**Background**

We supply machine builders, who build small palletizing cells for the end of packing lines. They need a collaborative palletizing robot arm with its stand and gripper. It works beside people without a fence, moves cartons from a conveyor to a pallet, and lays slip sheets between the layers. The sheets lean in a magazine. Some customers will buy the arm alone and fit their own tools.

**Goals**

- Carry 10 kg at the tool face, gripper included, at 1,300 mm reach with the tool pointing down. Cartons weigh up to 7 kg.
- Move the load at 2 m/s at full reach.
- Serve pallets on both sides: half a turn each way.
- Return to a taught point within ±0.2 mm.
- Sense contact with a person and stop.
- If power fails at standstill, the load may sink 50 mm at most. Each joint can then be freed by hand.
- A joint can be exchanged in the cell with hand tools.
- Cost to make, without the control box: under 9,000 euros.

**Constraints**

- 1,500 a year.
- Smallest carton: 200 x 300 mm, with a closed flat top and neighbours standing tight against it.
- Arm alone: at most 32 kg, so that two people can lift it.
- Arm's mounting face: 750 to 950 mm above the floor. The stand covers at most 450 x 450 mm and may be anchored.
- Mounting pattern, as on customers' frames: four M8 on a 170 mm circle, with two 8 mm dowels on the same circle.
- Tool face: ISO 9409-1-50-4-M6.
- The existing control box gives 48 V DC, 350 W on average, and an RS-485 pair through a 9 mm cable. It holds the stop buttons, cuts the 48 V and absorbs braking energy.
- Compressed air at 6 bar is on site.
- Dusty halls with some splashing: IP54. Safety to ISO 10218-1.

## Design

## Reach, tilt and torque

1. **Six axes.** A four-axis palletizer keeps its tool upright. That suits cartons, but it can't meet a leaning slip sheet squarely. Six axes can. Upper arm, forearm and wrist add up to 612 + 572.3 + 115.7 = 1,300 mm with the tool pointing down.

2. **Torque at full stretch.** The arm's own share is an estimate, to be checked by weighing.

| Joint | 10 kg load | Own weight | Sum | Continuous | Peak |
|---|---|---|---|---|---|
| Shoulder | 128 N m | 120 | 248 | 280 | 330 |
| Elbow | 67 N m | 40 | 107 | 137 | 150 |
| Wrist 1 | 11 N m | 3 | 14 | 34 | 56 |

 The continuous figure is motor torque x 101 x 80%, for example 3.5 x 101 x 0.8 = 283 N m, taken as 280 because the gear allows 281 on average. The shoulder keeps about 80 N m for acceleration, so a full load at full stretch has to start gently.

3. **Speed.** Base and shoulder turn at 120°/s, which is 2.09 rad/s x 1.3 m = 2.7 m/s. Through 101 to 1 the motor runs at 2,020 rpm, and it is wound for 2,100.

## One joint design in three sizes

4. **A motor in every joint, in three sizes.** A single size would need fewer tools. But the large gear, bearings and motor weigh 3.8 kg and the small ones 0.77 kg, so large drives in three wrists add 9.1 kg. At 1.18 m or more that is another 105 N m on the shoulder, which is then overloaded. Housings of 150, 120 and 90 mm follow.

5. **Strain wave gears.** A planetary gear with 3 arcmin of play lets the tool move 1.1 mm at 1,300 mm. The strain wave gear has almost no play, and it leaves a hollow middle for wires. One crossed roller bearing beside it carries the tilting load.

6. **Cast housings.** Milled from solid, a large housing starts as a block of about 10 kg, most of which becomes chips. At 3,000 large, 1,500 medium and 4,500 small ones a year, the cost aim decides for gravity die casting in A356 round a sand core. Walls are 3.5 mm. The bores step down from the output side, so they are cut in line in one clamping.

## Joints that come apart in the cell

7. **Keyhole couplings.** Screws from inside would mean emptying a joint to remove it. Here hexagon screws are preset in one face. The other flange passes over their heads, twists home, and is tightened by spanner in an open gap. Friction carries the torque: ten M6 at 10 kN, 0.15 and 66.5 mm radius hold about 1,000 N m against 330. Eight M3 at 2.5 kN hold 118 N m at the wrists against 56. A brake star slipping at a friction of 0.17 brings about 750 and 93 N m, the gears' friction left out. A small alignment screw sets the angle.

8. **Closing the gap.** A slit PTFE ring runs on the flange, and a stretched rubber ring presses it there. Both slide aside for the spanner.

9. **Bonded arm tubes.** The upper tube is 107.95 mm across with a 3.175 mm wall. At its bored ends 2.675 mm are left, and 330 N m give 330,000 / 22,700 = 15 MPa. Turned end flanges are bonded in over 28 mm and clocked by pins. Plain tube and turned rings need no large casting tool.

## Holding the load without power

10. **A pin brake on the fast shaft.** Behind the gear, 248 N m become 2.5 N m, so a small brake is enough. A spring lifts a pin into a star, and a solenoid holds it down while there is power. In base, shoulder and elbow the star has six arms, so the shaft turns 60° at most before one meets the pin, which is 0.59° at the joint. The wrists' stars have four, since two more would save only 0.6 mm. Shoulder, elbow and wrist 1 together let the load sink 13 + 7 + 2 = 22 mm before the pins catch. With four arms everywhere it would be 33 mm, and 72 mm after the stars have slipped at a friction of 0.1.

11. **A slipping star.** A rigid stop at full speed would put the rotor's whole energy into star and pin, and the moving arm's into the gear. Disc springs clamp the star instead, so it slips at 2 x 0.15 x 1,190 N x 18.3 mm = 6.5 N m in the large joints.

12. **Freeing a joint.** The solenoid's plunger passes through its can. With the cap off, a finger on it releases the brake. Hold the arm first, since a loaded joint then falls.

## Feeling contact at this price

13. **Two encoders instead of a torque sensor.** Six torque sensors would strain the cost aim. Each joint compares motor current, a disc on the motor shaft and an 18-bit reader on the output. One step of that reader is 0.03 mm at 1,300 mm.

## Wires inside, air outside

14. **Wires.** Power and bus run through a tube in each hollow shaft and twist as the joint turns. Base and shoulder get two pairs of 2 mm² wires, the elbow one pair, and the wrists 1.3 mm². Round single plugs pass the tubes one by one.

15. **Air hose.** The 12 mm hose can't pass the wrists' 8.5 mm tubes. It is strapped outside, with slack for palletizing.

## Gripping a carton with tight neighbours

16. **Vacuum from above.** Fingers need gaps between cartons. Six 50 mm cups span 180 x 270 mm, inside the smallest carton, and hold about 260 N at 40 kPa against 69 N of weight. The switch is piped to a rail's far end, and should see 40 kPa only with all six cups seated.

## A stand that can't tip

17. **Anchored pedestal.** Standing free on its 400 mm plate, the loaded machine resists with 79 kg x 9.81 x 0.2 m = 155 N m, less than the arm's 248. Four M16 anchors hold it. The 101.6 mm square column leans by 0.47 mrad under 330 N m, or 0.6 mm at the tool.

## Making

- Housings and elbow counterpart: gravity die cast, milled, painted.
- Caps: injection moulded PP. Gaskets: die-cut foam.
- Flanges, foot, stem and cable tubes: turned aluminium, milled or drilled where needed.
- Motor shafts: 42CrMo4, turned and bored from bar, seats ground.
- Brake stars: laser cut from hardened strip, so no quench warps them.
- Pedestal: laser-cut plates and sawn tube, welded. The holes for the foot are made afterwards.
- Gripper: folded tray, extruded rails.
- Bought: gears, bearings, motors, encoders, solenoids, plugs, cups, ejector, valve and switch. All six joints use the same solenoid.

## Assembly

1. Bond the stator in the housing. Fit the shaft, seal, gear, output bearing and output flange.
2. From the cap side, fit the brake, board, encoders and cover plate.
3. Bolt the foot to the pedestal and preset its coupling screws.
4. Add base, shoulder, upper arm, elbow, forearm, wrists and tool flange. At each keyhole coupling, park the two sealing rings on the barrel first, make the coupling, close its gap and plug the wires.
5. Fit gaskets and caps.
6. Fit gripper and hose, then calibrate.

For service, a cap comes off with three screws and a joint at its couplings.

## Check against the brief

- **10 kg at 1,300 mm:** met by calculation; the tightest joint is the shoulder, 248 of 280 N m.
- **7 kg cartons:** not shown yet. 3 + 7 = 10 kg leaves nothing to spare, and the gripper's 3 kg is an estimate, to be checked by weighing. If it is heavier, the tray must be lightened.
- **2 m/s:** met, 2.7 m/s. Lifting that fast takes 248 x 2.09 = 520 W, so it is possible only for moments.
- **Half a turn each way:** met by the base joint, ±360°; whether the air hose has slack for it is to be tested. Software limits the elbow to ±168°, since past that wrist 1 strikes the shoulder.
- **±0.2 mm:** to be tested.
- **Contact sensing, ISO 10218-1:** to be tested, but not met at 2 m/s: with 10 kg and half the arm's mass, the model of ISO/TS 15066 gives about 1,200 N on a chest, where 280 are allowed. Near people the arm must slow to about 0.45 m/s, which takes a scanner that isn't in the model yet.
- **Sinking 50 mm at most:** not shown yet. The calculation leaves 1.5 mm to spare at the lowest friction, but the arm's weight in it is an estimate, and a tenth more makes it 51 mm. Weigh the arm; if it is heavier, the disc springs must press harder. The pins catch within 22.4 mm, but then the stars slip. Without the gears' friction that adds 12.4 mm at a friction of 0.15, 34.8 mm in all, and 26.1 mm at 0.1, 48.5 mm in all. Whether the pin still rises between the arms at full speed, and whether six arms, with less room for the curves at their roots, bear that stop, is to be tested: in the large joints an arm then takes about 1,220 MPa from the star's own energy and 190 from the clutch's drag. That is 1,410 together, and the strip springs back only from 1,400, so by calculation an arm can stay slightly bent after a stop at full speed. Before release the large star needs a strip with a higher elastic limit; a thicker one helps little, since its own energy grows with it.
- **Freeing by hand:** open. A finger does it, but the cap must come off first, with a hexagon key. Unless the buyer agrees to that, the cap needs a plugged hole over the plunger.
- **Exchange with hand tools:** met in layout; the time is to be tested.
- **Under 9,000 euros:** not costed. Shared joints, castings and the missing torque sensors serve it.
- **Smallest carton:** met by the cups. The tray is 290 x 400 mm and overhangs it, so neighbours that stand higher by the cups' height, 43 mm free and less under vacuum, get in the way. The buyer must say whether they occur; if so, the tray must shrink.
- **Slip sheets:** six axes can meet them squarely; whether the cups lift just one, without leaking, is to be tested.
- **Arm under 32 kg:** likely, 28.9 kg estimated, but with under a tenth to spare it has to be weighed.
- **Stand:** met, 850 mm high on 400 x 400 mm.
- **Mounting pattern, tool face, 48 V, bus, cable and 6 bar air:** met, with four M8 and two 8 mm dowels on 170 mm, four M6 on 50 mm, a gland for 5 to 9 mm and a 6 bar ejector.
- **350 W average and IP54:** to be tested.

Still open:

- There are no hard stops, so software must limit the turns of wires and hose. For ISO 10218-1 these limits must be shown to be safety-rated, or stops added.

A trade-off I accept:

- One unseated cup stops the lift.

One risk I don't accept is that the brake's friction falls to 0.1. With 950 N on it, the large star would then slip at 3.5 N m, only 1.4 times the load, and even with six arms the shoulder alone would slip 13 x 2.5 / (3.5 - 2.5) = 33 mm after the 22, past the target. So the disc springs press a quarter harder, with 1,190 N in base and shoulder and 750 N in the elbow. At 0.1 the large star slips at 4.36 N m and the medium one at 2.00. The shoulder then slips 13.5 x 2.46 / (4.36 - 2.46) = 17.5 mm, the elbow 7.13 x 1.06 / (2.00 - 1.06) = 8.0 mm and wrist 1 0.6 mm, 26.1 mm in all after the 22.4. That, and whether the gears bear the harder stop, is to be tested before the arm is released for work beside people.

At each start the drives also push against the set pins, the way the weight pulls. Together with the weight they put 4.3 N m on the stars of the large joints, 1.94 in the elbow and 0.5 in the wrists, just under these slip torques, and keep the arm locked if a star slips. The drive adds only what the weight leaves: stretched out and loaded, the shoulder's weight alone gives 2.46, and a full 4.3 on top would make even a sound star slip. Where no weight helps, as in the base, the controller allows the large motors 24.6 A for this moment instead of 24.

design.py (build123d, millimetres) builds the pieces and their assembly, and ends with product, the parts list, where each made piece names the folder of its shop programs. Its other words: bodies: what moves as one, the first standing still; joins: how the copies of a body hold; joints: a tree, each at 0 in the pose drawn; stops: copies that meet at the end of a range; couples: gears, screws, belts and cables; followers: pushed along until they touch; springs: their two ends; cables: drawn only; order: each copy with the way it comes from, and how far; show: about six seconds of the product at work; stands: false if it is held, hung or bolted down; mounted: what a wall, door or bench holds; yearly: how many are made in a year; spec: the ratings, loads, sizes and flows of such a product; drives: what moves each axis; tools: tool points with their payload. Part 1 of 3:

FILE: design.py
"""Six-axis collaborative arm, 10 kg at 1300 mm, on a pedestal, with a vacuum gripper for cartons and slip sheets."""

import math
from collections import defaultdict
from functools import cache

from build123d import *


# Axes
SHOULDER_HEIGHT, UPPER_ARM, FOREARM = 127.3, 612, 572.3
UPPER_ARM_OFFSET, WRIST_OFFSET, WRIST_LENGTH, TOOL_LENGTH = 176, 163.9, 115.7, 92.2
POSE = {"base": 78, "shoulder": -70, "elbow": 100, "wrist 1": -175, "wrist 2": -89, "wrist 3": 0}
RATIO = 101
TRAVEL = {**dict.fromkeys(POSE, 360), "elbow": 168}  # the elbow's module turns 360 each way too, but past 168 wrist 1 strikes the shoulder

# Metric threads: pitch, tap drill, clearance hole, socket head diameter, key, hexagon across flats
METRIC = {2: (0.4, 1.6, 2.4, 3.8, 1.5, 4), 2.5: (0.45, 2.05, 2.7, 4.5, 2, 5), 3: (0.5, 2.5, 3.4, 5.5, 2.5, 5.5), 4: (0.7, 3.3, 4.5, 7, 3, 7),
          5: (0.8, 4.2, 5.5, 8.5, 4, 8), 6: (1, 5, 6.6, 10, 5, 10), 8: (1.25, 6.8, 8.5, 13, 6, 13)}
PITCH, TAP_DRILL, CLEAR, HEAD, KEY, FLATS = ({d: row[k] for d, row in METRIC.items()} for k in range(6))
LEAD_IN, BOND = 0.5, 0.04  # chamfer; glue gap on the diameter
SLIP, GEAR_PLAY, BEARING_PLAY = 0.08, 0.04, 0.02  # play on the diameter: spigots, the gear's pilots, the bearings' outer rings
PRESS, TUBE_PRESS, DOWEL_FIT = 0.012, 0.04, 0.03  # interference: the bearings' inner rings (m5), the cable tubes, the dowels

# Pedestal
PEDESTAL_HEIGHT = 850
COLUMN, COLUMN_WALL, COLUMN_RADIUS = 101.6, 4.76, 9.5
TOP_PLATE, TOP_THICK, VENT = 196, 19.05, 25
FLOOR_PLATE, FLOOR_THICK, ANCHOR_PITCH, ANCHOR_HOLE = 400, 15.88, 330, 18
GUSSET_FOOT, GUSSET_HEIGHT, GUSSET_THICK, GUSSET_NOSE = 120, 180, 7.94, 15

# Foot
FOOT_D, FOOT_HEIGHT, FOOT_RIM, FOOT_CONE, FOOT_CIRCLE = 190, 38, 13, 32, 170
FOOT_SEAT, FOOT_POCKET, FOOT_REACH, FOOT_FLARE, FOOT_VENT = 16, 17, 20, 30, 4  # the screws' pockets flare by that angle; a small hole opens each dowel's seat
FOOT_DOWEL, FOOT_DOWEL_DEPTH, FOOT_SLOT = 8, 9, 2  # the second dowel stands in a slot
FOOT_ROOM_D, FOOT_ROOM_HEIGHT = 144, 19
BLOCK_WIDTH, BLOCK_HEIGHT, BLOCK_LENGTH, BLOCK_CORNER, BLOCK_SEAT = 44.45, 25.4, 36, 2.5, 84  # the cable block, between two of the foot's screws
BLOCK_PLAY, BLOCK_BORE, BLOCK_SCREW, BLOCK_SCREWS, BLOCK_THREAD, BLOCK_SINK_D, BLOCK_SINK = 0.6, 11, 4, 30, 8.5, 8, 18
GLAND_THREAD, GLAND_PITCH, GLAND_DEPTH, GLAND_DRILL = 16, 1.5, 9, 13
GLAND_HEIGHT, GLAND_LENGTH, SUPPLY_CABLE = 14.5, 21, 9

# Common to the joint modules
WALL, CAST_CORNER, STOCK = 3.5, 1.6, 1.5  # cast wall, its inside corners, and the machining stock
LIP, RING_WALL, RING_GAP, RING_SLIT = 1.5, 1, 0.3, 0.4  # the housing's lip carries the flat ring, and that the slide ring
RING_BEAD, RING_SQUEEZE, RING_STRETCH, RING_GRIP = 2, 0.4, 0.01, 0.25  # the flat ring's bead presses the slide ring on the flange
SPIGOT, SPIGOT_WALL, NOTCH = 7, 2.5, 3.2
ALIGN_AT, ALIGN_SPOT = 4.2, 6.4
BEARING_WIDTH, BALL, RACE, REAR_WALL, SLEEVE_WALL = 7, 3, 2.1, 8.5, 4
SHIM, END_PLAY, STOP_LEDGE = 0.5, 0.25, 1  # the front bearing's shim stands this far off a ledge in the output flange
DRIVE_KEY, DRIVE_KEY_DEPTH, WINDOW_CORNER = 3, 1.8, 5.6  # DIN 6885 key of the wave generator; corners of the motor leads' window
SEAL_WIDTH, SEAL_PLATE = 4, 5
TUBE_BEARING_WIDTH, TUBE_RACE, TUBE_BALL, TUBE_BEARING_FLANGE, BUSH_WALL = 4, 1.05, 1.5, 0.8, 0.8
POST_ANGLES, POST_WIDTH, POST_THREAD = (60, 180, 300), 9, 7
RIB_ANGLES, RIB_THICK, RIB_DEPTH = (100, 118, 155, 205, 232, 260), 3, 4
PHASE_ANGLES, SINK_GAP, SINK_ROOT, SINK_CUT = (-40, -80, 40), 2.5, 10, 11.113  # the half bridges, and the cast lugs that cool them through gap pads
SINK_DENT = (5, 0.8)
CAP_WALL, CAP_LIP, CAP_STEP, CAP_POCKET, CAP_START = 2, 3, 0.8, 7, 10
CAP_PAD_WIDTH, CAP_PAD_TOP, CAP_PAD_DRAFT = 17, 108, 1  # the raised pad on a wrist cap's side, over the brake's solenoid
GASKET, GASKET_GAP, GASKET_WIDTH, GASKET_INSET = 3, 2.1, 3.2, 0.4  # closed-cell foam, squeezed by a third
BOARD, BOARD_FLAT, POWER_PIN, COVER, SERVICE_BAY_ANGLE = 1.6, 6.5, 2, 2.28, 125
PIN_ANGLE, PIN_D, PIN_LENGTH, PIN_HEAD_D, PIN_HEAD, PIN_STROKE, PIN_HOLE, PIN_BOSS, PIN_SPOT = 136, 5, 18, 10, 2, 2.5, 28, 10, 12
PIN_NECK_D, PIN_NECK = 2, 4  # the star's tips pass the long pin's neck
STAR_LIFT, STAR_THICK, STAR_RING, STAR_ROOT = 3, 1.52, 4.5, 9.5
STAR_NECK, STAR_TIP, STAR_FLANK, STAR_CORNER, STAR_SHORT = 3, 0.9, 30, 0.5, 1.6  # the flank lies flat on the pin's head; the tip ends short of the pin's axis
THRUST_WASHER, THRUST_WIDTH, CLUTCH_PLAY = 0.91, 3.5, 0.1  # thickness, width, and the play a side of star, washers and their tabs
SOLENOID_D, SOLENOID_HEIGHT, SOLENOID_OHMS, SOLENOID_POLE, PLUNGER_D, PLUNGER_TAIL, PUSH_ROD, ROD_HOLE = 15, 20, 144, 6, 6, 3, 8.6, 3.2
DISC_LIFT, DISC_THICK, DISC_TRACK, DISC_LINES = 3, 0.6, 2, 50  # the track lies inside the rim, with so many lines for each mm of its radius
FORK_HEIGHT, FORK_BACK, FORK_SCREWS, FORK_SLIDE, FORK_PLUG_AT = 7.5, 4, 9, 4, (13.5, -10.5)  # from the disc's rim; the encoder's head slides onto it
NUT_D, NUT_HOLE, NUT_HEIGHT = 5.6, 3.7, 1.5  # M2 broaching nuts in the boards; the shank is as long as the body
MAGNET_THICK, READER_GAP, READER_HEIGHT, READER_ANGLE, READER_SCREWS = 5, 0.8, 4.5, 105, 9
HUB_FLANGE, HUB_HEIGHT, HUB_LEDGE, SET_SCREW, SET_SCREW_Z, SET_SCREW_ANGLE = 1.5, 5.5, 0.8, 3, 2.7, 212
SHAFT_PLUG_ANGLE, PLUG_HEIGHT, SIGNAL_PITCH, SENSOR_PLUG_HEIGHT = 240, 10, 2, 6
LINK_WIRE, HEAVY_WIRE, SENSOR_LEAD = 1.8, 2.2, 1.6  # 1.3 and 2 mm2 in thin ETFE; the bus is a twisted pair of 0.14 mm2, as thick as the first
MOTOR_PLUG, POWER_PLUG = (3, 3.5, 5.5, PLUG_HEIGHT), (2, 4.2, 6.5, PLUG_HEIGHT)  # pins, pitch, depth, height
HEAVY_MOTOR_PLUG, HEAVY_POWER_PLUG = (3, 5.7, 6.5, PLUG_HEIGHT), (2, 5.7, 6.5, PLUG_HEIGHT)
BUS_PLUG, SENSOR_PLUG = (2, SIGNAL_PITCH, 4.5, PLUG_HEIGHT), (4, SIGNAL_PITCH, 4.5, SENSOR_PLUG_HEIGHT)
ENCODER_PLUG = (4, 1.5, 4, SENSOR_PLUG_HEIGHT)
TOOL_POWER_PLUG, TOOL_BUS_PLUG, TOOL_SOCKET_PLUG = (*POWER_PLUG[:2], 11, 4.6), (*BUS_PLUG[:2], 8, 4.6), (8, SIGNAL_PITCH, 4, 4.5)


class Barrel:
    """A T-shaped casting. Its axis is z, from the face of the output coupling toward the cap; the side port looks along x."""

    def __init__(self, **sizes):
        self.__dict__.update(sizes)
        self.r = self.d / 2
        self.seam_plane = Plane((0, 0, self.seam - self.r * math.tan(math.radians(self.slant)))).rotated((0, -self.slant, 0))
        self.port = Pos(self.port_x, 0, self.port_z) * Rot(0, 90, 0)
        step = 360 / (self.screws + 2)
        self.screw_angles = [side * step * (k + 1) for side in (1, -1) for k in range(self.screws // 2)]
        self.align_seat = self.port_bore / 2 - 2 + self.align_length


class Module(Barrel):
    """One size of joint module, with the levels of its parts stacked up from the output face."""

    def __init__(self, **sizes):
        super().__init__(**sizes)
        self.twist = math.degrees(self.key_travel / (self.circle / 2))
        self.front_bearing_z = self.hub_z - BEARING_WIDTH - 1
        self.wave_z = self.front_bearing_z - SHIM - self.wave["high"]
        self.wave_d = self.bearing[1] - 2 * STOP_LEDGE - 0.4
        self.ring_z = self.hub_z + self.spline_width
        self.key_z = (self.front_bearing_z + BEARING_WIDTH + self.ring_z) / 2
        self.generator_d = self.bearing[0] + 2
        self.pilot_d = self.pitch_d + 5
        self.seat_z = self.ring_z + self.ring_width + self.brim
        self.stack_z = self.seat_z + SEAL_PLATE + 1 + self.coil
        self.rear_z = self.stack_z + self.stack + self.coil + 1
        self.deck_z = self.rear_z + REAR_WALL
        self.board_z = self.deck_z + self.post_height
        self.parts_z = self.board_z + BOARD
        self.rod_z = round(self.parts_z - PUSH_ROD, 2)  # one solenoid serves all sizes: its rod ends here, and the pin is seated and sized to meet it
        self.pin_z = min(self.deck_z, self.rod_z - PIN_HEAD)
        self.star_z = self.pin_z + STAR_LIFT
        self.clutch_z = self.star_z - THRUST_WASHER
        self.springs_z = self.star_z + STAR_THICK + THRUST_WASHER + self.clutch["high"]
        self.clip_z = self.springs_z + self.clutch["high"] + THRUST_WASHER
        self.disc_z = self.parts_z + DISC_LIFT
        self.shaft_end = self.disc_z + HUB_HEIGHT - HUB_LEDGE
        self.cover_z = self.parts_z + self.standoffs[0]
        self.magnet_z = self.cover_z - READER_HEIGHT - READER_GAP - MAGNET_THICK
        self.tube_end = self.cover_z + COVER + TUBE_BEARING_FLANGE + LEAD_IN
        self.cap_z = self.cover_z + COVER + self.standoffs[1]
        self.sleeve_r = self.stator_d / 2 + SLEEVE_WALL
        self.pin_r = self.sleeve_r + 2
        self.board_r = self.post_r + 4.5
        self.hub_d = self.tail_d + 7
        self.disc_r = self.hub_d / 2 + 6
        self.riser_x = self.board_r - 3.5  # where the wires pass the board
        self.plug_r = self.riser_x - 2 * self.arch
        self.reader_r = self.tube_bearing[1] / 2 + 4.5
        self.sensor_plug_r = self.board_r - 10
        self.deck_r = self.pin_r - 0.5  # the star turns over this face
        self.face_r = self.r - WALL - 1  # posts and lugs are faced out to here
        self.window_x = self.bearing[1] / 2 + 3
        self.motor_plug, self.power_plug = (HEAVY_MOTOR_PLUG, HEAVY_POWER_PLUG) if self.heavy else (MOTOR_PLUG, POWER_PLUG)

    def connector(self, use):
        return f"{'heavy ' * (self.heavy and use in ('motor', 'power'))}{use} connector".capitalize()


# Drives. Rated torque is the motor's x 101 x 80 %, within the gear's largest average (281, 140 and 51 N m); peak is the controller's limit.
#   The small motor is a stock size. The other two are stock frames with longer stacks and faster windings, their figures scaled from those
#   Gear and output bearing are drawn to their pilots and bolt circles
# Thrust. At peak torque a wave generator pushes with 207, 120 or 66 N. Toward the cap the rear bearing lies on the housing's shoulder;
#   the other way the wave springs hold 280, 180 and 100 N, and beyond that the ledge stops the shaft, with 0.35 left in the encoder's fork.
# Brakes. On the shaft's shoulder lie a washer, the star, a washer, two disc springs rim to rim, a washer and the circlip. The washers' tabs run in a slot,
#   so only the star slips, and the springs press straight over the shoulder. The star is phosphated, and both faces are rubbed with MoS2 paste for life
#   (friction 0.1 to 0.17). At 0.15 it slips at 6.5, 3.0 or 0.8 N m; weight and 10 kg drive the rotors back with 2.5, 1.1 and 0.14, the gears' friction left out.
#   At full speed one arm takes the star's own 0.32, 0.39 or 0.11 J with about 1220, 1250 or 930 MPa, and the clutch's drag adds some 190, 90 or 30;
#   the hardened strip springs back from 1400, which the large star just passes.
#   The pin's spring gives 0.5 N set and 0.9 N released. The solenoid pulls in on 48 V for 0.1 s (16 W, 2 N at full stroke with a hot coil),
#   and then holds at a quarter duty (1 W). With the cap off, a finger on the plunger's tail frees the joint.
SPLINE_PILOT = 2.5  # the circular spline's spigot in the output bearing
LARGE = Module(
    name="Large", d=150, rim=4.5, barrel_z=14, seam=166, slant=13, blend=10, top=181, tilt=6, edge=8, lean=4, dome=5,
    port_d=148, port_z=SHOULDER_HEIGHT - FOOT_HEIGHT, port_x=UPPER_ARM_OFFSET - SHOULDER_HEIGHT + FOOT_HEIGHT, post_r=62,
    port_bore=119, port_flange=18, circle=133, screws=10, screw=6, screw_length=16, thread=12, keyhole=12.2, key_travel=10, align_length=12,
    gear=32, gear_d=142, gear_circle=132, gear_screw=5, gear_screw_length=35, ring_width=23.5, race_d=114, brim=3.5, bulkhead=15,
    hub_z=9, pitch_d=81, spline_d=110, spline_width=14, spline_circle=100, spline_screws=12, spline_screw_length=30,
    stator_d=85, stack=35, coil=5.5, air_d=63, rotor_bore=51, motor_wire=2.8, window=22, arch=8.5, post_height=18, standoffs=(20, 8),
    bearing=(40, 52), seal=(45, 52), tail_d=35, clip=(1.5, 33), tab=1.3, shaft_bore=29, key_length=12, tube_d=22.225, tube_bore=16.1, tube_bearing=(20, 27),
    wave=dict(bore=42, thick=0.7, waves=4, high=2, free=3.3, newtons=280), clutch=dict(thick=1, high=1.25, free=2.17, newtons=1190), arms=6, arm_blend=12,
    motor="3.5 N m, 48 V, 20 A, 2100 rpm", amps=20, peak_amps=24, heavy=True, rated=280, peak=330, speed=120,
    grams=dict(flexspline=230, spline=450, generator=300, outer=950, inner=880, stack=495, windings=165, rotor=275, bearing=33))
MEDIUM = Module(
    name="Medium", d=120, rim=3.5, barrel_z=10, seam=130, slant=14, blend=8, top=143, tilt=6, edge=7, lean=4, dome=4,
    port_d=116, port_z=70, port_x=70, post_r=49,
    port_bore=95, port_flange=14, circle=106, screws=10, screw=4, screw_length=12, thread=9, keyhole=8.6, key_travel=8, align_length=10,
    gear=25, gear_d=110, gear_circle=102, gear_screw=4, gear_screw_length=30, ring_width=19, race_d=88, brim=3.5, bulkhead=14,
    hub_z=8, pitch_d=63, spline_d=85, spline_width=10, spline_circle=77, spline_screws=12, spline_screw_length=25,
    stator_d=70, stack=25, coil=5, air_d=51, rotor_bore=40, motor_wire=2.4, window=22, arch=7.5, post_height=8, standoffs=(20, 6),
    bearing=(30, 42), seal=(35, 42), tail_d=25, clip=(1.2, 23.9), tab=0.9, shaft_bore=21, key_length=8, tube_d=19.05, tube_bore=13, tube_bearing=(17, 23),
    wave=dict(bore=33, thick=0.5, waves=4, high=1.8, free=3.1, newtons=180), clutch=dict(thick=0.8, high=1.05, free=1.85, newtons=750), arms=6, arm_blend=8,
    motor="1.7 N m, 48 V, 14 A, 3100 rpm", amps=14, peak_amps=16, heavy=True, rated=137, peak=150, speed=180,
    grams=dict(flexspline=130, spline=190, generator=130, outer=460, inner=420, stack=262, windings=95, rotor=148, bearing=26))
SMALL = Module(
    name="Small", d=90, rim=3, barrel_z=9, seam=108, slant=18, blend=7, top=124, tilt=3, edge=6, lean=3.5, dome=3.5,
    port_d=88, port_z=WRIST_LENGTH - 54, port_x=54, post_r=35,
    port_bore=70, port_flange=11, circle=79, screws=8, screw=3, screw_length=10, thread=7.5, keyhole=6.8, key_travel=7, align_length=8,
    gear=17, gear_d=80, gear_circle=74, gear_screw=3, gear_screw_length=25, ring_width=16.5, race_d=63, brim=3, bulkhead=11,
    hub_z=7, pitch_d=43, spline_d=60, spline_width=6.5, spline_circle=54, spline_screws=12, spline_screw_length=20,
    stator_d=50, stack=14, coil=4, air_d=35, rotor_bore=26, motor_wire=1.4, window=16, arch=5.6, post_height=9, standoffs=(20, 8),
    bearing=(20, 32), seal=(24, 32), tail_d=17, clip=(1, 16.2), tab=0.7, shaft_bore=14, key_length=6, tube_d=12.7, tube_bore=8.5, tube_bearing=(12, 18),
    wave=dict(bore=24, thick=0.5, waves=3, high=1.6, free=2.7, newtons=100), clutch=dict(thick=0.6, high=0.85, free=1.35, newtons=290), arms=4, arm_blend=13,
    motor="0.42 N m, 48 V, 4.4 A, 3800 rpm", amps=4.4, peak_amps=7, heavy=False, rated=34, peak=56, speed=180,
    grams=dict(flexspline=55, spline=65, generator=42, outer=215, inner=195, stack=83, windings=29, rotor=49, bearing=18))
SIZES = (LARGE, MEDIUM, SMALL)

# The elbow's unpowered counterpart takes the medium cap
COUNTER_DROP, COUNTER_STANDOFF, COUNTER_LUG = 14, 30, 12
COUNTER = Barrel(
    name="Counterpart", d=MEDIUM.d, seam=MEDIUM.seam - COUNTER_DROP, slant=MEDIUM.slant, blend=MEDIUM.blend,
    port_d=112, port_z=UPPER_ARM_OFFSET - WRIST_OFFSET + WRIST_LENGTH - MEDIUM.port_z, port_x=70, post_r=MEDIUM.post_r,
    port_bore=90, port_flange=14, circle=101, screws=10, screw=4, thread=9, align_length=10, deck_z=MEDIUM.cap_z - COUNTER_DROP - COUNTER_STANDOFF)


class Tube:
    """An arm tube, bored at both ends, bonded on a screwed flange at its root and a keyhole flange at its tip, and clocked to each by a pin."""

    def __init__(self, name, d, wall, axes, root, tip, flange, screw_length, collar):
        self.name, self.d, self.wall, self.root, self.tip = name, d, wall, root, tip
        self.flange, self.screw_length = flange, screw_length
        self.span = axes - root.port_x - tip.port_x
        self.start, self.end = flange + 3, tip.barrel_z + collar
        self.length = self.span - self.start - self.end
        self.seat_r = d / 2 - wall + TUBE_SKIM
        self.plug_r = self.seat_r - TUBE_BOND


TUBE_LAP, TUBE_BOND, TUBE_SKIM = 28, 0.1, 0.5
TUBE_PIN, TUBE_PIN_LENGTH, TUBE_PIN_AT = 3, 6, 6
UPPER_TUBE = Tube("Upper arm", 107.95, 3.175, UPPER_ARM, LARGE, MEDIUM, flange=6, screw_length=16, collar=12)
FORE_TUBE = Tube("Forearm", 86, 3, FOREARM, COUNTER, SMALL, flange=5, screw_length=12, collar=4)

# Tool flange: ISO 9409-1-50-4-M6
TOOL_HEIGHT, TOOL_BODY, TOOL_BOSS = TOOL_LENGTH - SMALL.port_z, 24.5, 63
TOOL_CIRCLE, TOOL_SCREW, TOOL_THREAD, TOOL_RECESS, TOOL_RECESS_DEPTH, TOOL_DOWEL, TOOL_DOWEL_DEPTH = 50, 6, 9, 31.5, 6, 6, 7
SOCKET_Z, SOCKET_SEAT, SOCKET_FLAT, SOCKET_THREAD, SOCKET_PITCH, SOCKET_DEPTH, SOCKET_NECK = 15, 42, 12.7, 8, 1, 13, 6
TOOL_BOARD_D, TOOL_LEDGE, TOOL_FLOOR, TOOL_BOARD_FLAT, TOOL_BOARD_SCREWS, TOOL_BOARD_THREAD = 68, 15, 16.5, 20, 60, 5.5
TOOL_WELL_D, TOOL_WELL = 42, 19  # room for solder tails and nuts
GRIP_AT, GRIP_WIDTH, GRIP_HEIGHT, GRIP_SCREWS, GRIP_SQUEEZE, GRIP_PITCH = 8.5, 5, 3.5, 13, 0.2, 1.9  # the bar that clamps the wires side by side on the board
TOOL_LINK_AT, TOOL_POWER_Y, TOOL_BUS_Y, TOOL_SOCKET_X = 20, -3, 5.3, -16  # the wires enter their plugs from the side
TOOL_COUNTERSINK = 7

# Gripper, along the tool's axis from the output face of wrist 3
TRAY_WIDTH, TRAY_LENGTH, TRAY_HEIGHT, TRAY_BOTTOM, TRAY_THICK, TRAY_BEND, TRAY_CORNER, TRAY_ROUND = 290, 400, 100, 140, 1.9, 4.8, 7.5, 10
STEM_D, STEM_BORE, STEM_FLOOR, STEM_FLANGE_D, STEM_FLANGE, STEM_CIRCLE = 69, 63, 9, 94, 9, 82
TRIM_WALL, TRIM_DEPTH, TRIM_GRIP = 2, 8, 0.3  # the white trim on the skirts' edges
BRIDGE_LENGTH, BRIDGE_WIDTH, BRIDGE_THICK, BRIDGE_SCREWS = 144, STEM_FLANGE_D, 4.76, 76
RAIL_WIDTH, RAIL_HEIGHT, RAIL_LENGTH, RAIL_PITCH, RAIL_BORE, RAIL_THREAD, RAIL_FITTING = 19, 26, 260, 130, 8.8, 6.5, 18
CUP_PITCH, CUPS, CUP_THREAD = 110, 3, 9.5  # the lips span 180 x 270, within a 200 x 300 carton (ISO 3394)
G8, G4 = (9.728, 0.907), (13.157, 1.337)  # pipe threads G1/8 and G1/4: diameter, pitch
UNIT_SCREWS, UNIT_PORT, INLET_AT, INLET_D, INLET_HEIGHT = 30, 11, -15, 17.5, 10  # all ports and the rails' bores lie at one height
EJECTOR_AT, VALVE_AT, SWITCH_AT = (0, -130), (-25, 115), (40, -95)
EJECTOR = (40, 70, 30, [(-7, 35, 90, 11), (7, 35, 90, 11), (-10, -35, 270, 11), (10, -35, 270, 11)])  # width, length, height, ports
VALVE, SWITCH = (30, 64, 34, [(-7, -32, 270, 11), (7, -32, 270, 11)]), (20, 42, 30, [(0, 21, 90, 9)])
SENSE_TUBE, SENSE_FITTING, SENSE_BEND = 4, 16.7, 20  # the vacuum switch's line
HOSE_D, HOSE_STAND, CLAMP_WIDTH, CLAMP_BAND = 12, 16, 16, 1.5
RAIL_Z, BORE_Z = TRAY_BOTTOM - TRAY_THICK - RAIL_HEIGHT, TRAY_BOTTOM - TRAY_THICK - UNIT_PORT
STEM_LENGTH = RAIL_Z - BRIDGE_THICK - TOOL_HEIGHT
COLUMN_LENGTH = PEDESTAL_HEIGHT - TOP_THICK - FLOOR_THICK

UP, DOWN = (Align.CENTER, Align.CENTER, Align.MIN), (Align.CENTER, Align.CENTER, Align.MAX)
FLIP = Rot(180, 0, 0)


def polar(radius, angle, *z):
    return (radius * math.cos(math.radians(angle)), radius * math.sin(math.radians(angle)), *z)


def spaced(count, start=0):
    return [start + 360 * k / count for k in range(count)]


def around(radius, angles, z=0):
    return [Rot(0, 0, angle) * Pos(radius, 0, z) for angle in angles]


def chamfered(points):
    """The corners of an outline; a third number on a corner is its chamfer."""
    out = []
    for k, (r, z, *size) in enumerate(points):
        for other in (points[k - 1], points[(k + 1) % len(points)]) if size else ():
            share = size[0] / math.dist((r, z), other[:2])
            out.append((r + (other[0] - r) * share, z + (other[1] - z) * share))
        out += [] if size else [(r, z)]
    return out


def half_section(points):
    """The sketch of a round piece, from its corners (radius, height)."""
    with BuildSketch(Plane.XZ) as sketch:
        with BuildLine():
            Polyline(*chamfered(points), close=True)
        make_face()
    return sketch.sketch


def ring_profile(bore, outside, low, high, *edge):
    return [(bore / 2, low, *edge), (outside / 2, low, *edge), (outside / 2, high, *edge), (bore / 2, high, *edge)]


def make_round(profile):
    with BuildPart() as piece:
        revolve(half_section(profile), Axis.Z)
    return piece.part


def drill_depth(d, thread):
    return thread + 2.5 * PITCH[d]


@cache
def tapped(d, thread):
    """A blind tapped hole, downward from z = 0."""
    r, depth = TAP_DRILL[d] / 2, drill_depth(d, thread)
    return make_round([(0, 0), (d / 2, 0), (d / 2, -thread), (r, -thread), (r, -depth), (0, -depth - r * math.tan(math.radians(20)))])


@cache
def alignment_hole(j):
    """The spot face and the thread of an alignment screw, from the head's seat inward."""
    return make_round([(0, 9), (ALIGN_SPOT / 2, 9), (ALIGN_SPOT / 2, 0), (1.5, 0), (1.5, -j.align_length), (0, -j.align_length)])


def alignment_place(j):
    return Pos(-j.align_seat, 0, -ALIGN_AT) * Rot(0, -90, 0)


def coupling_holes(j, face):
    """What a keyhole flange needs in the face that it is screwed to: the ring of threads, and one for the alignment screw."""
    holes = [face * place * tapped(j.screw, j.thread) for place in around(j.circle / 2, j.screw_angles)]
    return holes + [face * alignment_place(j) * alignment_hole(j)]


def pilot_bore(j):
    """The machined face and pilot bore of a coupling, downward from z = 0."""
    r = j.port_bore / 2
    return make_round([(0, 4), (j.r + 6, 4), (j.r + 6, 0), (r, 0, LEAD_IN), (r, -SPIGOT - 1), (0, -SPIGOT - 1)])


# Castings

def barrel_start(j):
    return 0 if j is COUNTER else j.barrel_z - LIP


@cache
def barrel_skin(j):
    """Barrel and side port, blended into each other, with stock on the three ends."""
    with BuildPart() as skin:
        with Locations((0, 0, j.port_z)):
            Cylinder(j.r, 2 * j.d, rotation=(0, 0, 180))
            Cylinder(j.port_d / 2, j.d, rotation=(0, 90, 0), align=UP)
        fillet(skin.edges().filter_by(GeomType.BSPLINE), j.blend)
        split(bisect_by=Plane.XY.offset(barrel_start(j) - STOCK), keep=Keep.TOP)
        split(bisect_by=Plane.YZ.offset(j.port_x + STOCK), keep=Keep.BOTTOM)
        split(bisect_by=j.seam_plane.offset(STOCK), keep=Keep.BOTTOM)
    return skin.part


def port_room(j):
    inside, mouth = j.port_d / 2 - WALL, j.port_bore / 2 - STOCK
    return j.port * make_round([(0, 20), (mouth, 20), (mouth, -j.port_flange), (inside, -j.port_flange, 2), (inside, -j.port_x), (0, -j.port_x)])


def posts(j, start, end, width=POST_WIDTH):
    """The three ribs that carry the board and the standoffs."""
    with BuildSketch() as sketch:
        with Locations(around((start + end) / 2, POST_ANGLES)):
            SlotOverall(end - start, width)
    return sketch.sketch


def sink_lugs(j, start):
    """The three lugs that lead the half bridges' heat into the casting."""
    with BuildSketch() as sketch:
        with Locations(around((start + j.r - 1) / 2, PHASE_ANGLES)):
            RectangleRounded(j.r - 1 - start, POST_WIDTH, CAST_CORNER)
    return sketch.sketch


def gallery(j):
    """The three cast pockets between the motor's sleeve and the ribbed wall."""
    floor, wall = j.seat_z + j.bulkhead, j.r - WALL
    with BuildPart() as pockets:
        with BuildSketch(Plane.XY.offset(floor)) as plan:
            with Locations(Rot(0, 0, 180)):
                Circle(wall)
                Circle(j.sleeve_r, mode=Mode.SUBTRACT)
            add(posts(j, j.sleeve_r - POST_WIDTH, j.r + 2), mode=Mode.SUBTRACT)
            with Locations(around(j.pin_r - 4, [PIN_ANGLE])):
                SlotCenterToCenter(8, PIN_BOSS, mode=Mode.SUBTRACT)
            with Locations(around(wall, RIB_ANGLES)):
                SlotOverall(2 * RIB_DEPTH, RIB_THICK, mode=Mode.SUBTRACT)
            fillet([v for v in plan.vertices() if round(math.hypot(v.X, v.Y), 2) in (wall, j.sleeve_r)], CAST_CORNER + 0.4)
        extrude(amount=j.deck_z + STOCK - floor)
        fillet(pockets.edges().group_by(Axis.Z)[0], CAST_CORNER)
    return pockets.part


@cache
def housing_core(j):
    """All that is cast hollow in a housing: the port, the room round and over the motor's sleeve, and the bores less their stock."""
    floor, deck = j.seat_z + j.bulkhead, j.deck_z + STOCK
    gear, motor, bearing = j.gear_d / 2 - STOCK, j.stator_d / 2 - 1 - STOCK, j.bearing[1] / 2 - 2 - STOCK
    with BuildPart() as core:
        add(port_room(j))
        revolve(half_section([(0, 0), (j.r - 0.5, 0), (j.r - 0.5, floor, 1.5), (j.sleeve_r + 4, floor), (j.sleeve_r + 4, deck), (0, deck)]), Axis.Z, mode=Mode.SUBTRACT)
        with BuildSketch(Plane.XY.offset(floor)):
            add(posts(j, j.sleeve_r - POST_WIDTH, j.r + 4, POST_WIDTH + 6))
        extrude(amount=deck - floor, mode=Mode.SUBTRACT)
        with Locations((0, 0, deck)):
            Cylinder(j.r - WALL, j.seam + 20 - deck, rotation=(0, 0, 180), align=UP)
        add(gallery(j))
        with BuildSketch(Plane.XY.offset(deck)):
            add(posts(j, j.pin_r, j.r + 10))
        extrude(amount=j.post_height, mode=Mode.SUBTRACT)
        if j.heavy:
            for start, low, high in ((j.sleeve_r - 3, deck - SINK_ROOT, deck), (j.pin_r, deck, j.board_z - SINK_GAP + STOCK)):
                with BuildSketch(Plane.XY.offset(low)):
                    add(sink_lugs(j, start))
                extrude(amount=high - low, mode=Mode.SUBTRACT)
        revolve(half_section([(0, -20), (gear, -20), (gear, j.seat_z - STOCK), (motor, j.seat_z - STOCK), (motor, j.rear_z - STOCK),
                              (bearing, j.rear_z - STOCK), (bearing, j.deck_z + 5), (0, j.deck_z + 5)]), Axis.Z)
    return core.part


def housing_bores(j):
    """Diameter and floor of the coaxial bores, from the output side: gear, seal plate, stator, windings, rear bearing, shaft."""
    return [(j.gear_d, j.seat_z), (j.stator_d + 4, j.seat_z + SEAL_PLATE), (j.stator_d, j.stack_z + j.stack), (j.stator_d - 2, j.rear_z),
            (j.bearing[1] + BEARING_PLAY, j.rear_z + BEARING_WIDTH), (j.bearing[1] - 4, j.deck_z + STOCK + 0.5)]


def gear_thread(j):
    return j.gear_screw_length - (j.ring_width - 1 + j.brim) + 1


def make_housing(j):
    bores, mouth = [(0, 0)], barrel_start(j)
    bores += [(j.r + 15, 0), (j.r + 15, j.barrel_z), (j.r - 2 * RING_WALL, j.barrel_z), (j.r - 2 * RING_WALL, mouth)]
    for k, (d, floor) in enumerate(housing_bores(j)):
        bores += [(d / 2, mouth) if k in (3, 5) else (d / 2, mouth, LEAD_IN), (d / 2, floor)]
        mouth = floor
    with BuildPart() as housing:
        add(barrel_skin(j))
        split(bisect_by=j.seam_plane, keep=Keep.BOTTOM)
        add(housing_core(j), mode=Mode.SUBTRACT)
        revolve(half_section([*bores, (0, mouth)]), Axis.Z, mode=Mode.SUBTRACT)
        with Locations((0, 0, j.deck_z)):
            Cylinder(j.deck_r, STOCK + 0.5, align=UP, mode=Mode.SUBTRACT)
        with Locations((0, 0, j.board_z)):
            Cylinder(j.face_r, STOCK + 0.5, align=UP, mode=Mode.SUBTRACT)
        if j.heavy:
            with BuildSketch(Plane.XY.offset(j.board_z - SINK_GAP)):
                with Locations(around(j.face_r - 15, PHASE_ANGLES)):
                    SlotOverall(30, SINK_CUT)
            extrude(amount=SINK_GAP, mode=Mode.SUBTRACT)
        add(j.port * pilot_bore(j), mode=Mode.SUBTRACT)
        add(coupling_holes(j, j.port), mode=Mode.SUBTRACT)
        add([place * FLIP * tapped(j.gear_screw, gear_thread(j)) for place in around(j.gear_circle / 2, spaced(12, 15), j.seat_z)], mode=Mode.SUBTRACT)
        add([place * tapped(3, POST_THREAD) for place in around(j.post_r, POST_ANGLES, j.board_z)], mode=Mode.SUBTRACT)
        with Locations(polar(j.pin_r, PIN_ANGLE, j.pin_z)):
            Cylinder(PIN_SPOT / 2, j.deck_z - j.pin_z + STOCK + 0.5, align=UP, mode=Mode.SUBTRACT)
            Cylinder(PIN_D / 2, PIN_HOLE, align=DOWN, mode=Mode.SUBTRACT)
        with BuildSketch(Plane.XY.offset(j.rear_z - j.coil)):  # the motor's leads and plug go through this window ahead of the stator
            with Locations((j.window_x, 0)):
                RectangleRounded(j.sleeve_r + WINDOW_CORNER - j.window_x, j.window, WINDOW_CORNER, align=(Align.MIN, Align.CENTER))
        extrude(amount=j.coil + REAR_WALL + STOCK, mode=Mode.SUBTRACT)
    return housing.part


@cache
def counterpart_core():
    j, mouth = COUNTER, MEDIUM.port_bore / 2 - STOCK
    with BuildPart() as core:
        with Locations((0, 0, MEDIUM.port_flange)):
            Cylinder(j.r - WALL, j.seam + 20 - MEDIUM.port_flange, rotation=(0, 0, 180), align=UP)
        add(port_room(j))
        Cylinder(j.r - 0.5, MEDIUM.port_flange, align=UP, mode=Mode.SUBTRACT)
        with Locations((0, 0, -20)):
            Cylinder(mouth, 40, align=UP)
        with BuildSketch(Plane.XY.offset(j.deck_z - COUNTER_LUG)):
            add(posts(j, j.post_r - POST_WIDTH / 2, j.r + 6))
        extrude(amount=COUNTER_LUG + STOCK, mode=Mode.SUBTRACT)
    return core.part


def make_counterpart():
    j = COUNTER
    with BuildPart() as counterpart:
        add(barrel_skin(j))
        split(bisect_by=j.seam_plane, keep=Keep.BOTTOM)
        add(counterpart_core(), mode=Mode.SUBTRACT)
        for size, face in ((j, j.port), (MEDIUM, FLIP)):
            add(face * pilot_bore(size), mode=Mode.SUBTRACT)
            add(coupling_holes(size, face), mode=Mode.SUBTRACT)
        with Locations(around(j.post_r, POST_ANGLES, j.deck_z)):
            Cylinder(POST_WIDTH / 2 + 0.5, STOCK + 0.5, align=UP, mode=Mode.SUBTRACT)
        add([place * tapped(3, POST_THREAD) for place in around(j.post_r, POST_ANGLES, j.deck_z)], mode=Mode.SUBTRACT)
    return counterpart.part


# Caps, gaskets and sealing rings

def seam_outline(j, radius, lift):
    """Where a cylinder about the joint's axis meets the slanted seam, lifted along the axis."""
    plane = j.seam_plane
    return Wire.make_ellipse(radius / math.cos(math.radians(j.slant)), radius, Plane(plane.origin + (0, 0, lift), plane.x_dir, plane.z_dir))


@cache
def cap_body(j, inset):
    """The cap as a solid, or the room at that depth under its skin: a lip, a leaning side, a round edge and a tilted dome."""
    crown = Plane((j.lean / 3, 0, j.top - j.dome - j.edge)).rotated((0, -j.tilt, 0))
    middle, edge = j.r - j.lean - j.edge, j.edge - inset
    end = 90 - 2 * math.degrees(math.atan(j.dome / middle))
    a, b, c = ((middle + polar(edge, angle)[0], polar(edge, angle)[1]) for angle in (CAP_START, 45, end))
    step = j.r - CAP_STEP - inset
    rows = [(step + 0.2, -1), (step, CAP_LIP + CAP_STEP)] if inset else [(j.r, 0), (j.r - 0.1, CAP_LIP), (step, CAP_LIP + CAP_STEP)]
    outlines = [seam_outline(j, radius, GASKET_GAP + lift) for radius, lift in rows] + [Wire.make_circle(a[0], crown.offset(a[1]))]
    with BuildPart() as body:
        loft([Face(outline) for outline in outlines], ruled=True)
        with BuildSketch(Plane(crown.origin, crown.x_dir, -crown.y_dir)):
            with BuildLine():
                round_edge = ThreePointArc(a, b, c)
                dome = TangentArc(c, (0, j.dome + edge), tangent=round_edge % 1)
                Polyline(dome @ 1, (0, a[1]), a)
            make_face()
        revolve(axis=Axis(crown.origin, crown.z_dir))
    return body.part


def cap_pad(j, inset):
    """A strip of the cap's side that rises nearly upright from the lip, or the room at that depth under it."""
    r, low, top = j.r - 0.3 - inset, j.seam_plane.origin.Z - j.r * math.tan(math.radians(j.slant)), CAP_PAD_TOP - inset
    with BuildPart() as pad:
        revolve(half_section([(r - 2.5, low), (r, low), (r - (top - low) * math.tan(math.radians(CAP_PAD_DRAFT)), top, 0.6), (r - 5, top)]), Axis.Z)
        with Locations(around(j.r, [PIN_ANGLE])):
            Box(j.r, CAP_PAD_WIDTH - 2 * inset, j.top, align=UP, mode=Mode.INTERSECT)
        split(bisect_by=j.seam_plane.offset(GASKET_GAP + 1), keep=Keep.TOP)
    return pad.part


@cache
def cap_outside(j):
    """The cap's skin, with the pockets and holes of its three screws."""
    with BuildPart() as outside:
        add(cap_body(j, 0))
        if j is SMALL:
            add(cap_pad(j, 0))
        with BuildSketch(Plane.XY.offset(j.cap_z + CAP_WALL)):
            with Locations(around(j.post_r + 8, POST_ANGLES)):
                SlotCenterToCenter(16, CAP_POCKET)
        extrude(amount=25, taper=-2.3, mode=Mode.SUBTRACT)
        with Locations(around(j.post_r, POST_ANGLES, j.cap_z)):
            Cylinder(CLEAR[3] / 2, CAP_WALL, align=UP, mode=Mode.SUBTRACT)
    return outside.part


@cache
def cap_room(j):
    """The room under the cap, less the screws' bosses, which are joined to the side."""
    with BuildPart() as room:
        add(cap_body(j, CAP_WALL))
        if j is SMALL:
            add(cap_pad(j, CAP_WALL + 0.5))
        with BuildSketch(Plane.XY.offset(j.cap_z)):
            with Locations(around(j.post_r + 8, POST_ANGLES)):
                SlotCenterToCenter(16, CAP_POCKET + 1.6 * CAP_WALL)
        extrude(amount=25, taper=-2.3, mode=Mode.SUBTRACT)
    return room.part


def make_cap(j):
    with BuildPart() as cap:
        add(cap_outside(j))
        add(cap_room(j), mode=Mode.SUBTRACT)
    return cap.part


def make_gasket(j):
    r, stretch = j.r - GASKET_INSET, 1 / math.cos(math.radians(j.slant))
    with BuildPart() as gasket:
        with BuildSketch():
            Ellipse(r * stretch, r)
            Ellipse((r - GASKET_WIDTH) * stretch, r - GASKET_WIDTH, mode=Mode.SUBTRACT)
        extrude(amount=GASKET)
    return gasket.part


def slide_ring_profile(j):
    return ring_profile(j.d - 4 * RING_WALL, j.d - 2 * RING_WALL, 0, j.barrel_z - j.rim - RING_BEAD)


def make_slide_ring(j):
    """A face seal: its end, at z = 0, runs on the flange."""
    with BuildPart() as ring:
        revolve(half_section(slide_ring_profile(j)), Axis.Z)
        with Locations((j.r - RING_WALL, 0)):  # slit, so that it springs over the barrel; the flat ring draws it shut
            Box(4, RING_SLIT, j.barrel_z, align=UP, mode=Mode.SUBTRACT)
    return ring.part


def flat_ring_profile(j):
    top, skirt, bead = j.barrel_z - j.rim, j.r - RING_WALL - RING_GRIP, (j.r - 2 * RING_WALL) * (1 - RING_STRETCH)
    shoulder = top - RING_BEAD - RING_SQUEEZE
    return [(bead, top), (bead, shoulder), (skirt, shoulder), (skirt, RING_GAP), (j.r, RING_GAP), (j.r, top)]


def make_flat_ring(j):
    """Its bead is stretched on the lip, and squeezed by a sixth between the housing's shoulder and the slide ring."""
    return make_round(flat_ring_profile(j))


# Flanges and tubes

def keyholes(j):
    """The sketch of a coupling's keyholes: the screw's head passes the round end, and a twist brings it over the slot."""
    with BuildSketch() as sketch:
        for angle in j.screw_angles:
            screw, head = polar(j.circle / 2, angle), polar(j.circle / 2, angle + j.twist)
            SlotCenterPoint(((screw[0] + head[0]) / 2, (screw[1] + head[1]) / 2), screw, CLEAR[j.screw])
            with Locations(head):
                Circle(j.keyhole / 2)
    return sketch.sketch


def notch(j):
    """The sketch of the notch in a spigot that the alignment screw enters."""
    with BuildSketch() as sketch:
        with Locations((-(j.port_bore - SPIGOT_WALL) / 2, 0)):
            Rectangle(SPIGOT_WALL + 1, NOTCH)
    return sketch.sketch


def output_flange_profile(j):
    spigot, hub, ledge = (j.port_bore - SLIP) / 2, j.spline_d / 2 + 2.5, j.front_bearing_z - SHIM - END_PLAY
    seat, pocket, tube = (j.bearing[1] + BEARING_PLAY) / 2, j.bearing[1] / 2 - STOP_LEDGE, j.tube_bearing[0] / 2
    return [(tube, -SPIGOT), (spigot, -SPIGOT, LEAD_IN), (spigot, 0), (j.r - 0.3, 0, 0.3), (j.r - 0.3, j.rim, 0.3), (hub, j.rim), (hub, j.hub_z + 2, 0.3),
            (j.spline_d / 2, j.hub_z + 2, LEAD_IN), (j.spline_d / 2, j.hub_z), (seat, j.hub_z, LEAD_IN), (seat, ledge), (pocket, ledge), (pocket, j.wave_z), (tube, j.wave_z, 0.15)]


def output_recess(j):
    """Inner and outer diameter of the recess for the screw heads, between the bearing's boss and the spigot."""
    return j.bearing[1] + 6, j.port_bore - 2 * SPIGOT_WALL


def make_output_flange(j):
    with BuildPart() as flange:
        revolve(half_section(output_flange_profile(j)), Axis.Z)
        revolve(half_section(ring_profile(*output_recess(j), -SPIGOT, 0)), Axis.Z, mode=Mode.SUBTRACT)
        extrude(keyholes(j), amount=j.rim, mode=Mode.SUBTRACT)
        extrude(notch(j), amount=-SPIGOT, mode=Mode.SUBTRACT)
        with PolarLocations(j.spline_circle / 2, j.spline_screws):
            Cylinder(CLEAR[j.gear_screw] / 2, j.hub_z, align=UP, mode=Mode.SUBTRACT)
    return flange.part


def pin_place(t, z):
    """Where a clocking pin enters an arm tube's skin."""
    return Pos(t.d / 2, 0, z) * Rot(0, 90, 0)


def root_flange_profile(t):
    j = t.root
    spigot, mouth, bore = (j.port_bore - SLIP) / 2, j.port_bore / 2 - SPIGOT_WALL, round(t.plug_r - 3)
    return [(mouth, -SPIGOT, 0.3), (spigot, -SPIGOT, LEAD_IN), (spigot, 0), (j.port_d / 2, 0, 0.3), (j.port_d / 2, t.flange, 1), (t.d / 2, t.flange, 2.5), (t.d / 2, t.start),
            (t.plug_r, t.start), (t.plug_r, t.start + TUBE_LAP, 1), (bore, t.start + TUBE_LAP, 0.3), (bore, 0, 1), (mouth, 0)]


def make_root_flange(t):
    with BuildPart() as flange:
        revolve(half_section(root_flange_profile(t)), Axis.Z)
        with Locations(around(t.root.circle / 2, t.root.screw_angles)):
            Hole(CLEAR[t.root.screw] / 2)
        extrude(notch(t.root), amount=-SPIGOT, mode=Mode.SUBTRACT)
        with Locations(pin_place(t, t.start + TUBE_PIN_AT)):
            Hole(TUBE_PIN / 2, 2 * TUBE_PIN_LENGTH)
    return flange.part


def tip_flange_profile(t):
    j = t.tip
    spigot, mouth, bore = (j.port_bore - SLIP) / 2, j.port_bore / 2 - SPIGOT_WALL, round(t.plug_r - 3)
    neck, lip = math.floor(j.circle - j.keyhole - 1) / 2, j.r - 2 * RING_WALL
    return [(mouth, -SPIGOT, 0.3), (spigot, -SPIGOT, LEAD_IN), (spigot, 0), (j.r - 0.3, 0, 0.3), (j.r - 0.3, j.rim), (neck, j.rim), (neck, j.barrel_z - LIP),
            (lip, j.barrel_z - LIP), (lip, j.barrel_z), (j.r - 0.3, j.barrel_z), (j.r - 0.3, j.barrel_z + 1.5), (t.d / 2, t.end), (t.plug_r, t.end),
            (t.plug_r, t.end + TUBE_LAP, 1), (bore, t.end + TUBE_LAP, 0.3), (bore, t.end + 2), (mouth, t.end - 2)]


def make_tip_flange(t):
    with BuildPart() as flange:
        revolve(half_section(tip_flange_profile(t)), Axis.Z)
        extrude(keyholes(t.tip), amount=t.tip.rim, mode=Mode.SUBTRACT)
        extrude(notch(t.tip), amount=-SPIGOT, mode=Mode.SUBTRACT)
        with Locations(pin_place(t, t.end + TUBE_PIN_AT)):
            Hole(TUBE_PIN / 2, 2 * TUBE_PIN_LENGTH)
    return flange.part


def arm_tube_profile(t):
    bore, depth = t.d / 2 - t.wall, TUBE_LAP + 1
    return [(t.seat_r, 0, LEAD_IN), (t.d / 2, 0), (t.d / 2, t.length), (t.seat_r, t.length, LEAD_IN),
            (t.seat_r, t.length - depth), (bore, t.length - depth - 1), (bore, depth + 1), (t.seat_r, depth)]


def make_arm_tube(t):
    with BuildPart() as tube:
        revolve(half_section(arm_tube_profile(t)), Axis.Z)
        with Locations([pin_place(t, z) for z in (TUBE_PIN_AT, t.length - TUBE_PIN_AT)]):
            Hole(TUBE_PIN / 2, 2 * TUBE_PIN_LENGTH)
    return tube.part


def foot_profile():
    neck, bore = LARGE.r - 0.3, LARGE.port_bore / 2
    return [(FOOT_ROOM_D / 2, 0, LEAD_IN), (FOOT_D / 2, 0, LEAD_IN), (FOOT_D / 2, FOOT_RIM), (neck, FOOT_CONE), (neck, FOOT_HEIGHT, 0.3),
            (bore, FOOT_HEIGHT, LEAD_IN), (bore, FOOT_ROOM_HEIGHT, 1), (FOOT_ROOM_D / 2, FOOT_ROOM_HEIGHT, 3)]


BLOCK = Pos(-BLOCK_SEAT, 0, GLAND_HEIGHT) * Rot(0, -90, 0)
BLOCK_HOLES = [Pos(0, y) for y in (-BLOCK_SCREWS / 2, BLOCK_SCREWS / 2)]

def make_foot():
    with BuildPart() as foot:
        revolve(half_section(foot_profile()), Axis.Z)
        with BuildSketch(Plane.XY.offset(FOOT_SEAT)):
            with PolarLocations(FOOT_CIRCLE / 2, 4, start_angle=45), Locations(around(FOOT_REACH / 2, (-FOOT_FLARE, FOOT_FLARE))):
                SlotCenterToCenter(FOOT_REACH, FOOT_POCKET)
        extrude(amount=FOOT_HEIGHT, mode=Mode.SUBTRACT)
        with PolarLocations(FOOT_CIRCLE / 2, 4, start_angle=45):
            Hole(CLEAR[8] / 2)
        with PolarLocations(FOOT_CIRCLE / 2, 2, start_angle=90):
            Hole(FOOT_VENT / 2)
        with BuildSketch():
            with Locations((0, FOOT_CIRCLE / 2)):
                Circle((FOOT_DOWEL + DOWEL_FIT) / 2)
            with Locations((0, -FOOT_CIRCLE / 2)):
                SlotCenterToCenter(FOOT_SLOT, FOOT_DOWEL + SLIP, rotation=90)
        extrude(amount=FOOT_DOWEL_DEPTH, mode=Mode.SUBTRACT)
        add(coupling_holes(LARGE, Pos(0, 0, FOOT_HEIGHT)), mode=Mode.SUBTRACT)
        with Locations(BLOCK):
            Box(FOOT_HEIGHT, BLOCK_WIDTH + BLOCK_PLAY, BLOCK_LENGTH, align=UP, mode=Mode.SUBTRACT)
            Cylinder(BLOCK_BORE / 2, BLOCK_SEAT, align=DOWN, mode=Mode.SUBTRACT)
        add([BLOCK * place * tapped(BLOCK_SCREW, BLOCK_THREAD) for place in BLOCK_HOLES], mode=Mode.SUBTRACT)
    return foot.part


def make_cable_block():
    """It sits in the foot's rim with its face at z = 0, and carries the gland on its far end."""
    with BuildPart() as block:
        Box(BLOCK_HEIGHT, BLOCK_WIDTH, BLOCK_LENGTH, align=UP)
        chamfer(block.edges().filter_by(Axis.X).group_by(Axis.Z)[-1], BLOCK_CORNER)
        with Locations((0, 0, BLOCK_LENGTH)):
            CounterBoreHole(BLOCK_BORE / 2, (GLAND_THREAD - GLAND_PITCH) / 2, GLAND_DRILL)
            Hole(GLAND_THREAD / 2, GLAND_DEPTH)
            with Locations(BLOCK_HOLES):
                CounterBoreHole(CLEAR[BLOCK_SCREW] / 2, BLOCK_SINK_D / 2, BLOCK_SINK)
    return block.part


def tool_flange_profile():
    body, bore, ledge, recess = SMALL.r - 0.3, SMALL.port_bore / 2, TOOL_BOARD_SCREWS / 2 - 3, TOOL_HEIGHT - TOOL_RECESS_DEPTH
    return [(bore, 0, LEAD_IN), (body, 0, 0.3), (body, TOOL_BODY, 2), (TOOL_BOSS / 2, TOOL_BODY), (TOOL_BOSS / 2, TOOL_HEIGHT, 1),
            (TOOL_RECESS / 2, TOOL_HEIGHT, LEAD_IN), (TOOL_RECESS / 2, recess), (0, recess),
            (0, TOOL_WELL), (TOOL_WELL_D / 2, TOOL_WELL), (TOOL_WELL_D / 2, TOOL_FLOOR), (ledge, TOOL_FLOOR), (ledge, TOOL_LEDGE), (bore, TOOL_LEDGE)]


def make_tool_flange():
    with BuildPart() as flange:
        revolve(half_section(tool_flange_profile()), Axis.Z)
        add(coupling_holes(SMALL, FLIP), mode=Mode.SUBTRACT)
        add([place * tapped(TOOL_SCREW, TOOL_THREAD) for place in around(TOOL_CIRCLE / 2, spaced(4, 45), TOOL_HEIGHT)], mode=Mode.SUBTRACT)
        add([place * FLIP * tapped(2.5, TOOL_BOARD_THREAD) for place in around(TOOL_BOARD_SCREWS / 2, (90, 270), TOOL_LEDGE)], mode=Mode.SUBTRACT)
        with Locations((-TOOL_CIRCLE / 2, 0, TOOL_HEIGHT)):
            Cylinder(TOOL_DOWEL / 2, TOOL_DOWEL_DEPTH, align=DOWN, mode=Mode.SUBTRACT)  # 6 H7; the pin belongs to the tool
        with Locations(around(TOOL_CIRCLE / 2, [*spaced(4, 45), 180], TOOL_HEIGHT)):
            Cone(0, TOOL_COUNTERSINK / 2, TOOL_COUNTERSINK / 2, align=DOWN, mode=Mode.SUBTRACT)
        with Locations(Pos(-SOCKET_SEAT, 0, SOCKET_Z) * Rot(0, -90, 0)):
            Box(SOCKET_FLAT, SMALL.d, 5, align=UP, mode=Mode.SUBTRACT)
            Cylinder(SOCKET_THREAD / 2, 8, align=DOWN, mode=Mode.SUBTRACT)
            Cylinder((SOCKET_THREAD - SOCKET_PITCH) / 2, SOCKET_DEPTH, align=DOWN, mode=Mode.SUBTRACT)
    return flange.part


# Made pieces inside a module

def motor_shaft_profile(j):
    seat, generator, land, rotor = (j.bearing[0] + PRESS) / 2, (j.generator_d - BEARING_PLAY) / 2, j.seal[0] / 2, (j.rotor_bore - BOND) / 2
    tail, groove, groove_z = j.tail_d / 2, j.clip[1] / 2, j.clip_z - 0.1
    front, collar, rotor_end = j.front_bearing_z, j.stack_z - 2, j.stack_z + j.stack + 2
    return [(j.shaft_bore / 2, front, 0.3), (seat, front, LEAD_IN), (seat, front + BEARING_WIDTH), (generator, front + BEARING_WIDTH, 0.3), (generator, j.ring_z),
            (land, j.ring_z, 0.4), (land, collar - 2), (rotor + 1.5, collar - 2), (rotor + 1.5, collar), (rotor, collar), (rotor, rotor_end, LEAD_IN),
            (seat + 1.2, rotor_end), (seat + 1.2, j.rear_z), (seat, j.rear_z), (seat, j.clutch_z, 0.3), (tail, j.clutch_z),
            (tail, groove_z), (groove, groove_z), (groove, j.clip_z + j.clip[0]), (tail, j.clip_z + j.clip[0]), (tail, j.shaft_end, LEAD_IN), (j.shaft_bore / 2, j.shaft_end, 0.3)]


def key_seat(j):
    """The floor of the keyway, with x along the shaft."""
    return Pos(j.generator_d / 2 - DRIVE_KEY_DEPTH, 0, j.key_z) * Rot(0, 90, 0)


def tab_seat(j):
    """The floor of the slot for the thrust washers' tabs, at the centre of its round end, just past the shoulder."""
    return Pos(j.tail_d / 2 - j.tab, 0, j.clutch_z - 0.3) * Rot(0, 90, 0)


def make_motor_shaft(j):
    """Its bore is cut true to its seats, so that it clears the cable tube all round and runs in balance."""
    with BuildPart() as shaft:
        revolve(half_section(motor_shaft_profile(j)), Axis.Z)
        with BuildSketch(Plane(key_seat(j))):
            SlotOverall(j.key_length, DRIVE_KEY)
        extrude(amount=DRIVE_KEY, mode=Mode.SUBTRACT)
        with BuildSketch(Plane(tab_seat(j))):
            SlotCenterPoint((j.clutch_z - j.shaft_end, 0), (0, 0), DRIVE_KEY)
        extrude(amount=2 * DRIVE_KEY, mode=Mode.SUBTRACT)
    return shaft.part


def cable_tube_profile(j):
    """One end is pressed into the output flange; the other carries the magnet ring on a shoulder, and runs in the cover plate's bearing."""
    bore, r, root, seat = j.tube_bore / 2, j.tube_d / 2, (j.tube_bearing[0] + TUBE_PRESS) / 2, (j.tube_bearing[0] - BEARING_PLAY / 2) / 2
    return [(bore, -SPIGOT), (root, -SPIGOT, 0.3), (root, j.wave_z), (r, j.wave_z), (r, j.magnet_z), (seat, j.magnet_z), (seat, j.tube_end, 0.3), (bore, j.tube_end)]


def make_cable_tube(j):
    return make_round(cable_tube_profile(j))


def seal_plate_profile(j):
    outside, seat = (j.stator_d + 4 - 2 * BOND) / 2, j.seal[1] / 2
    return [(seat, 0, LEAD_IN), (outside, 0), (outside, SEAL_PLATE, LEAD_IN), (seat - 2, SEAL_PLATE), (seat - 2, SEAL_WIDTH), (seat, SEAL_WIDTH)]


def make_seal_plate(j):
    return make_round(seal_plate_profile(j))


def make_brake_star(j):
    """Each arm is a tapered leaf that flows into the ring, so that it bends along its whole length."""
    ring, tip = j.tail_d / 2 + STAR_RING, j.pin_r - STAR_SHORT
    nose = (STAR_NECK - STAR_TIP) / 2 / math.tan(math.radians(STAR_FLANK))
    side = [(ring - 1, STAR_ROOT / 2), (tip - nose, STAR_NECK / 2), (tip, STAR_TIP / 2)]
    with BuildPart() as star:
        with BuildSketch() as outline:
            Circle(ring)
            with PolarLocations(0, j.arms):
                Polygon(*((x, -y) for x, y in side), *reversed(side), align=None)
            fillet([v for v in outline.vertices() if abs(math.hypot(v.X, v.Y) - ring) < 0.01], j.arm_blend)
            fillet([v for v in outline.vertices() if math.hypot(v.X, v.Y) > tip], STAR_CORNER)
            Circle(j.tail_d / 2 + CLUTCH_PLAY, mode=Mode.SUBTRACT)
        extrude(amount=STAR_THICK)
    return star.part


def make_thrust_washer(j):
    """Its tab keys it to the motor's shaft."""
    with BuildPart() as washer:
        with BuildSketch():
            Circle(j.tail_d / 2 + THRUST_WIDTH)
            Circle(j.tail_d / 2 + CLUTCH_PLAY, mode=Mode.SUBTRACT)
            with Locations((j.tail_d / 2, 0)):
                Rectangle(2 * (j.tab - CLUTCH_PLAY), DRIVE_KEY - 2 * CLUTCH_PLAY)
        extrude(amount=THRUST_WASHER)
    return washer.part


LONG_PIN = LARGE.rod_z - LARGE.pin_z


def brake_pin_profile(height=PIN_HEAD):
    """Where the board stands high, the pin has a neck and a button over its head, which reach up to the solenoid's rod."""
    shank, neck = (PIN_D - 0.06) / 2, PIN_HEAD + PIN_NECK
    button = [(PIN_NECK_D / 2, PIN_HEAD), (PIN_NECK_D / 2, neck), (PIN_D / 2, neck), (PIN_D / 2, height, 0.3)] if height > PIN_HEAD else []
    return [(0, -PIN_LENGTH), (shank, -PIN_LENGTH, 0.3), (shank, 0), (PIN_HEAD_D / 2, 0), (PIN_HEAD_D / 2, PIN_HEAD), *button, (0, height)]


def make_brake_pin(height=PIN_HEAD):
    return make_round(brake_pin_profile(height))


BRAKE_SPRING_D, BRAKE_SPRING_WIRE, BRAKE_SPRING_FREE = 4.4, 0.35, 15.5


def make_brake_spring():
    return make_round(ring_profile(BRAKE_SPRING_D - 2 * BRAKE_SPRING_WIRE, BRAKE_SPRING_D, 0, PIN_HOLE - PIN_LENGTH))
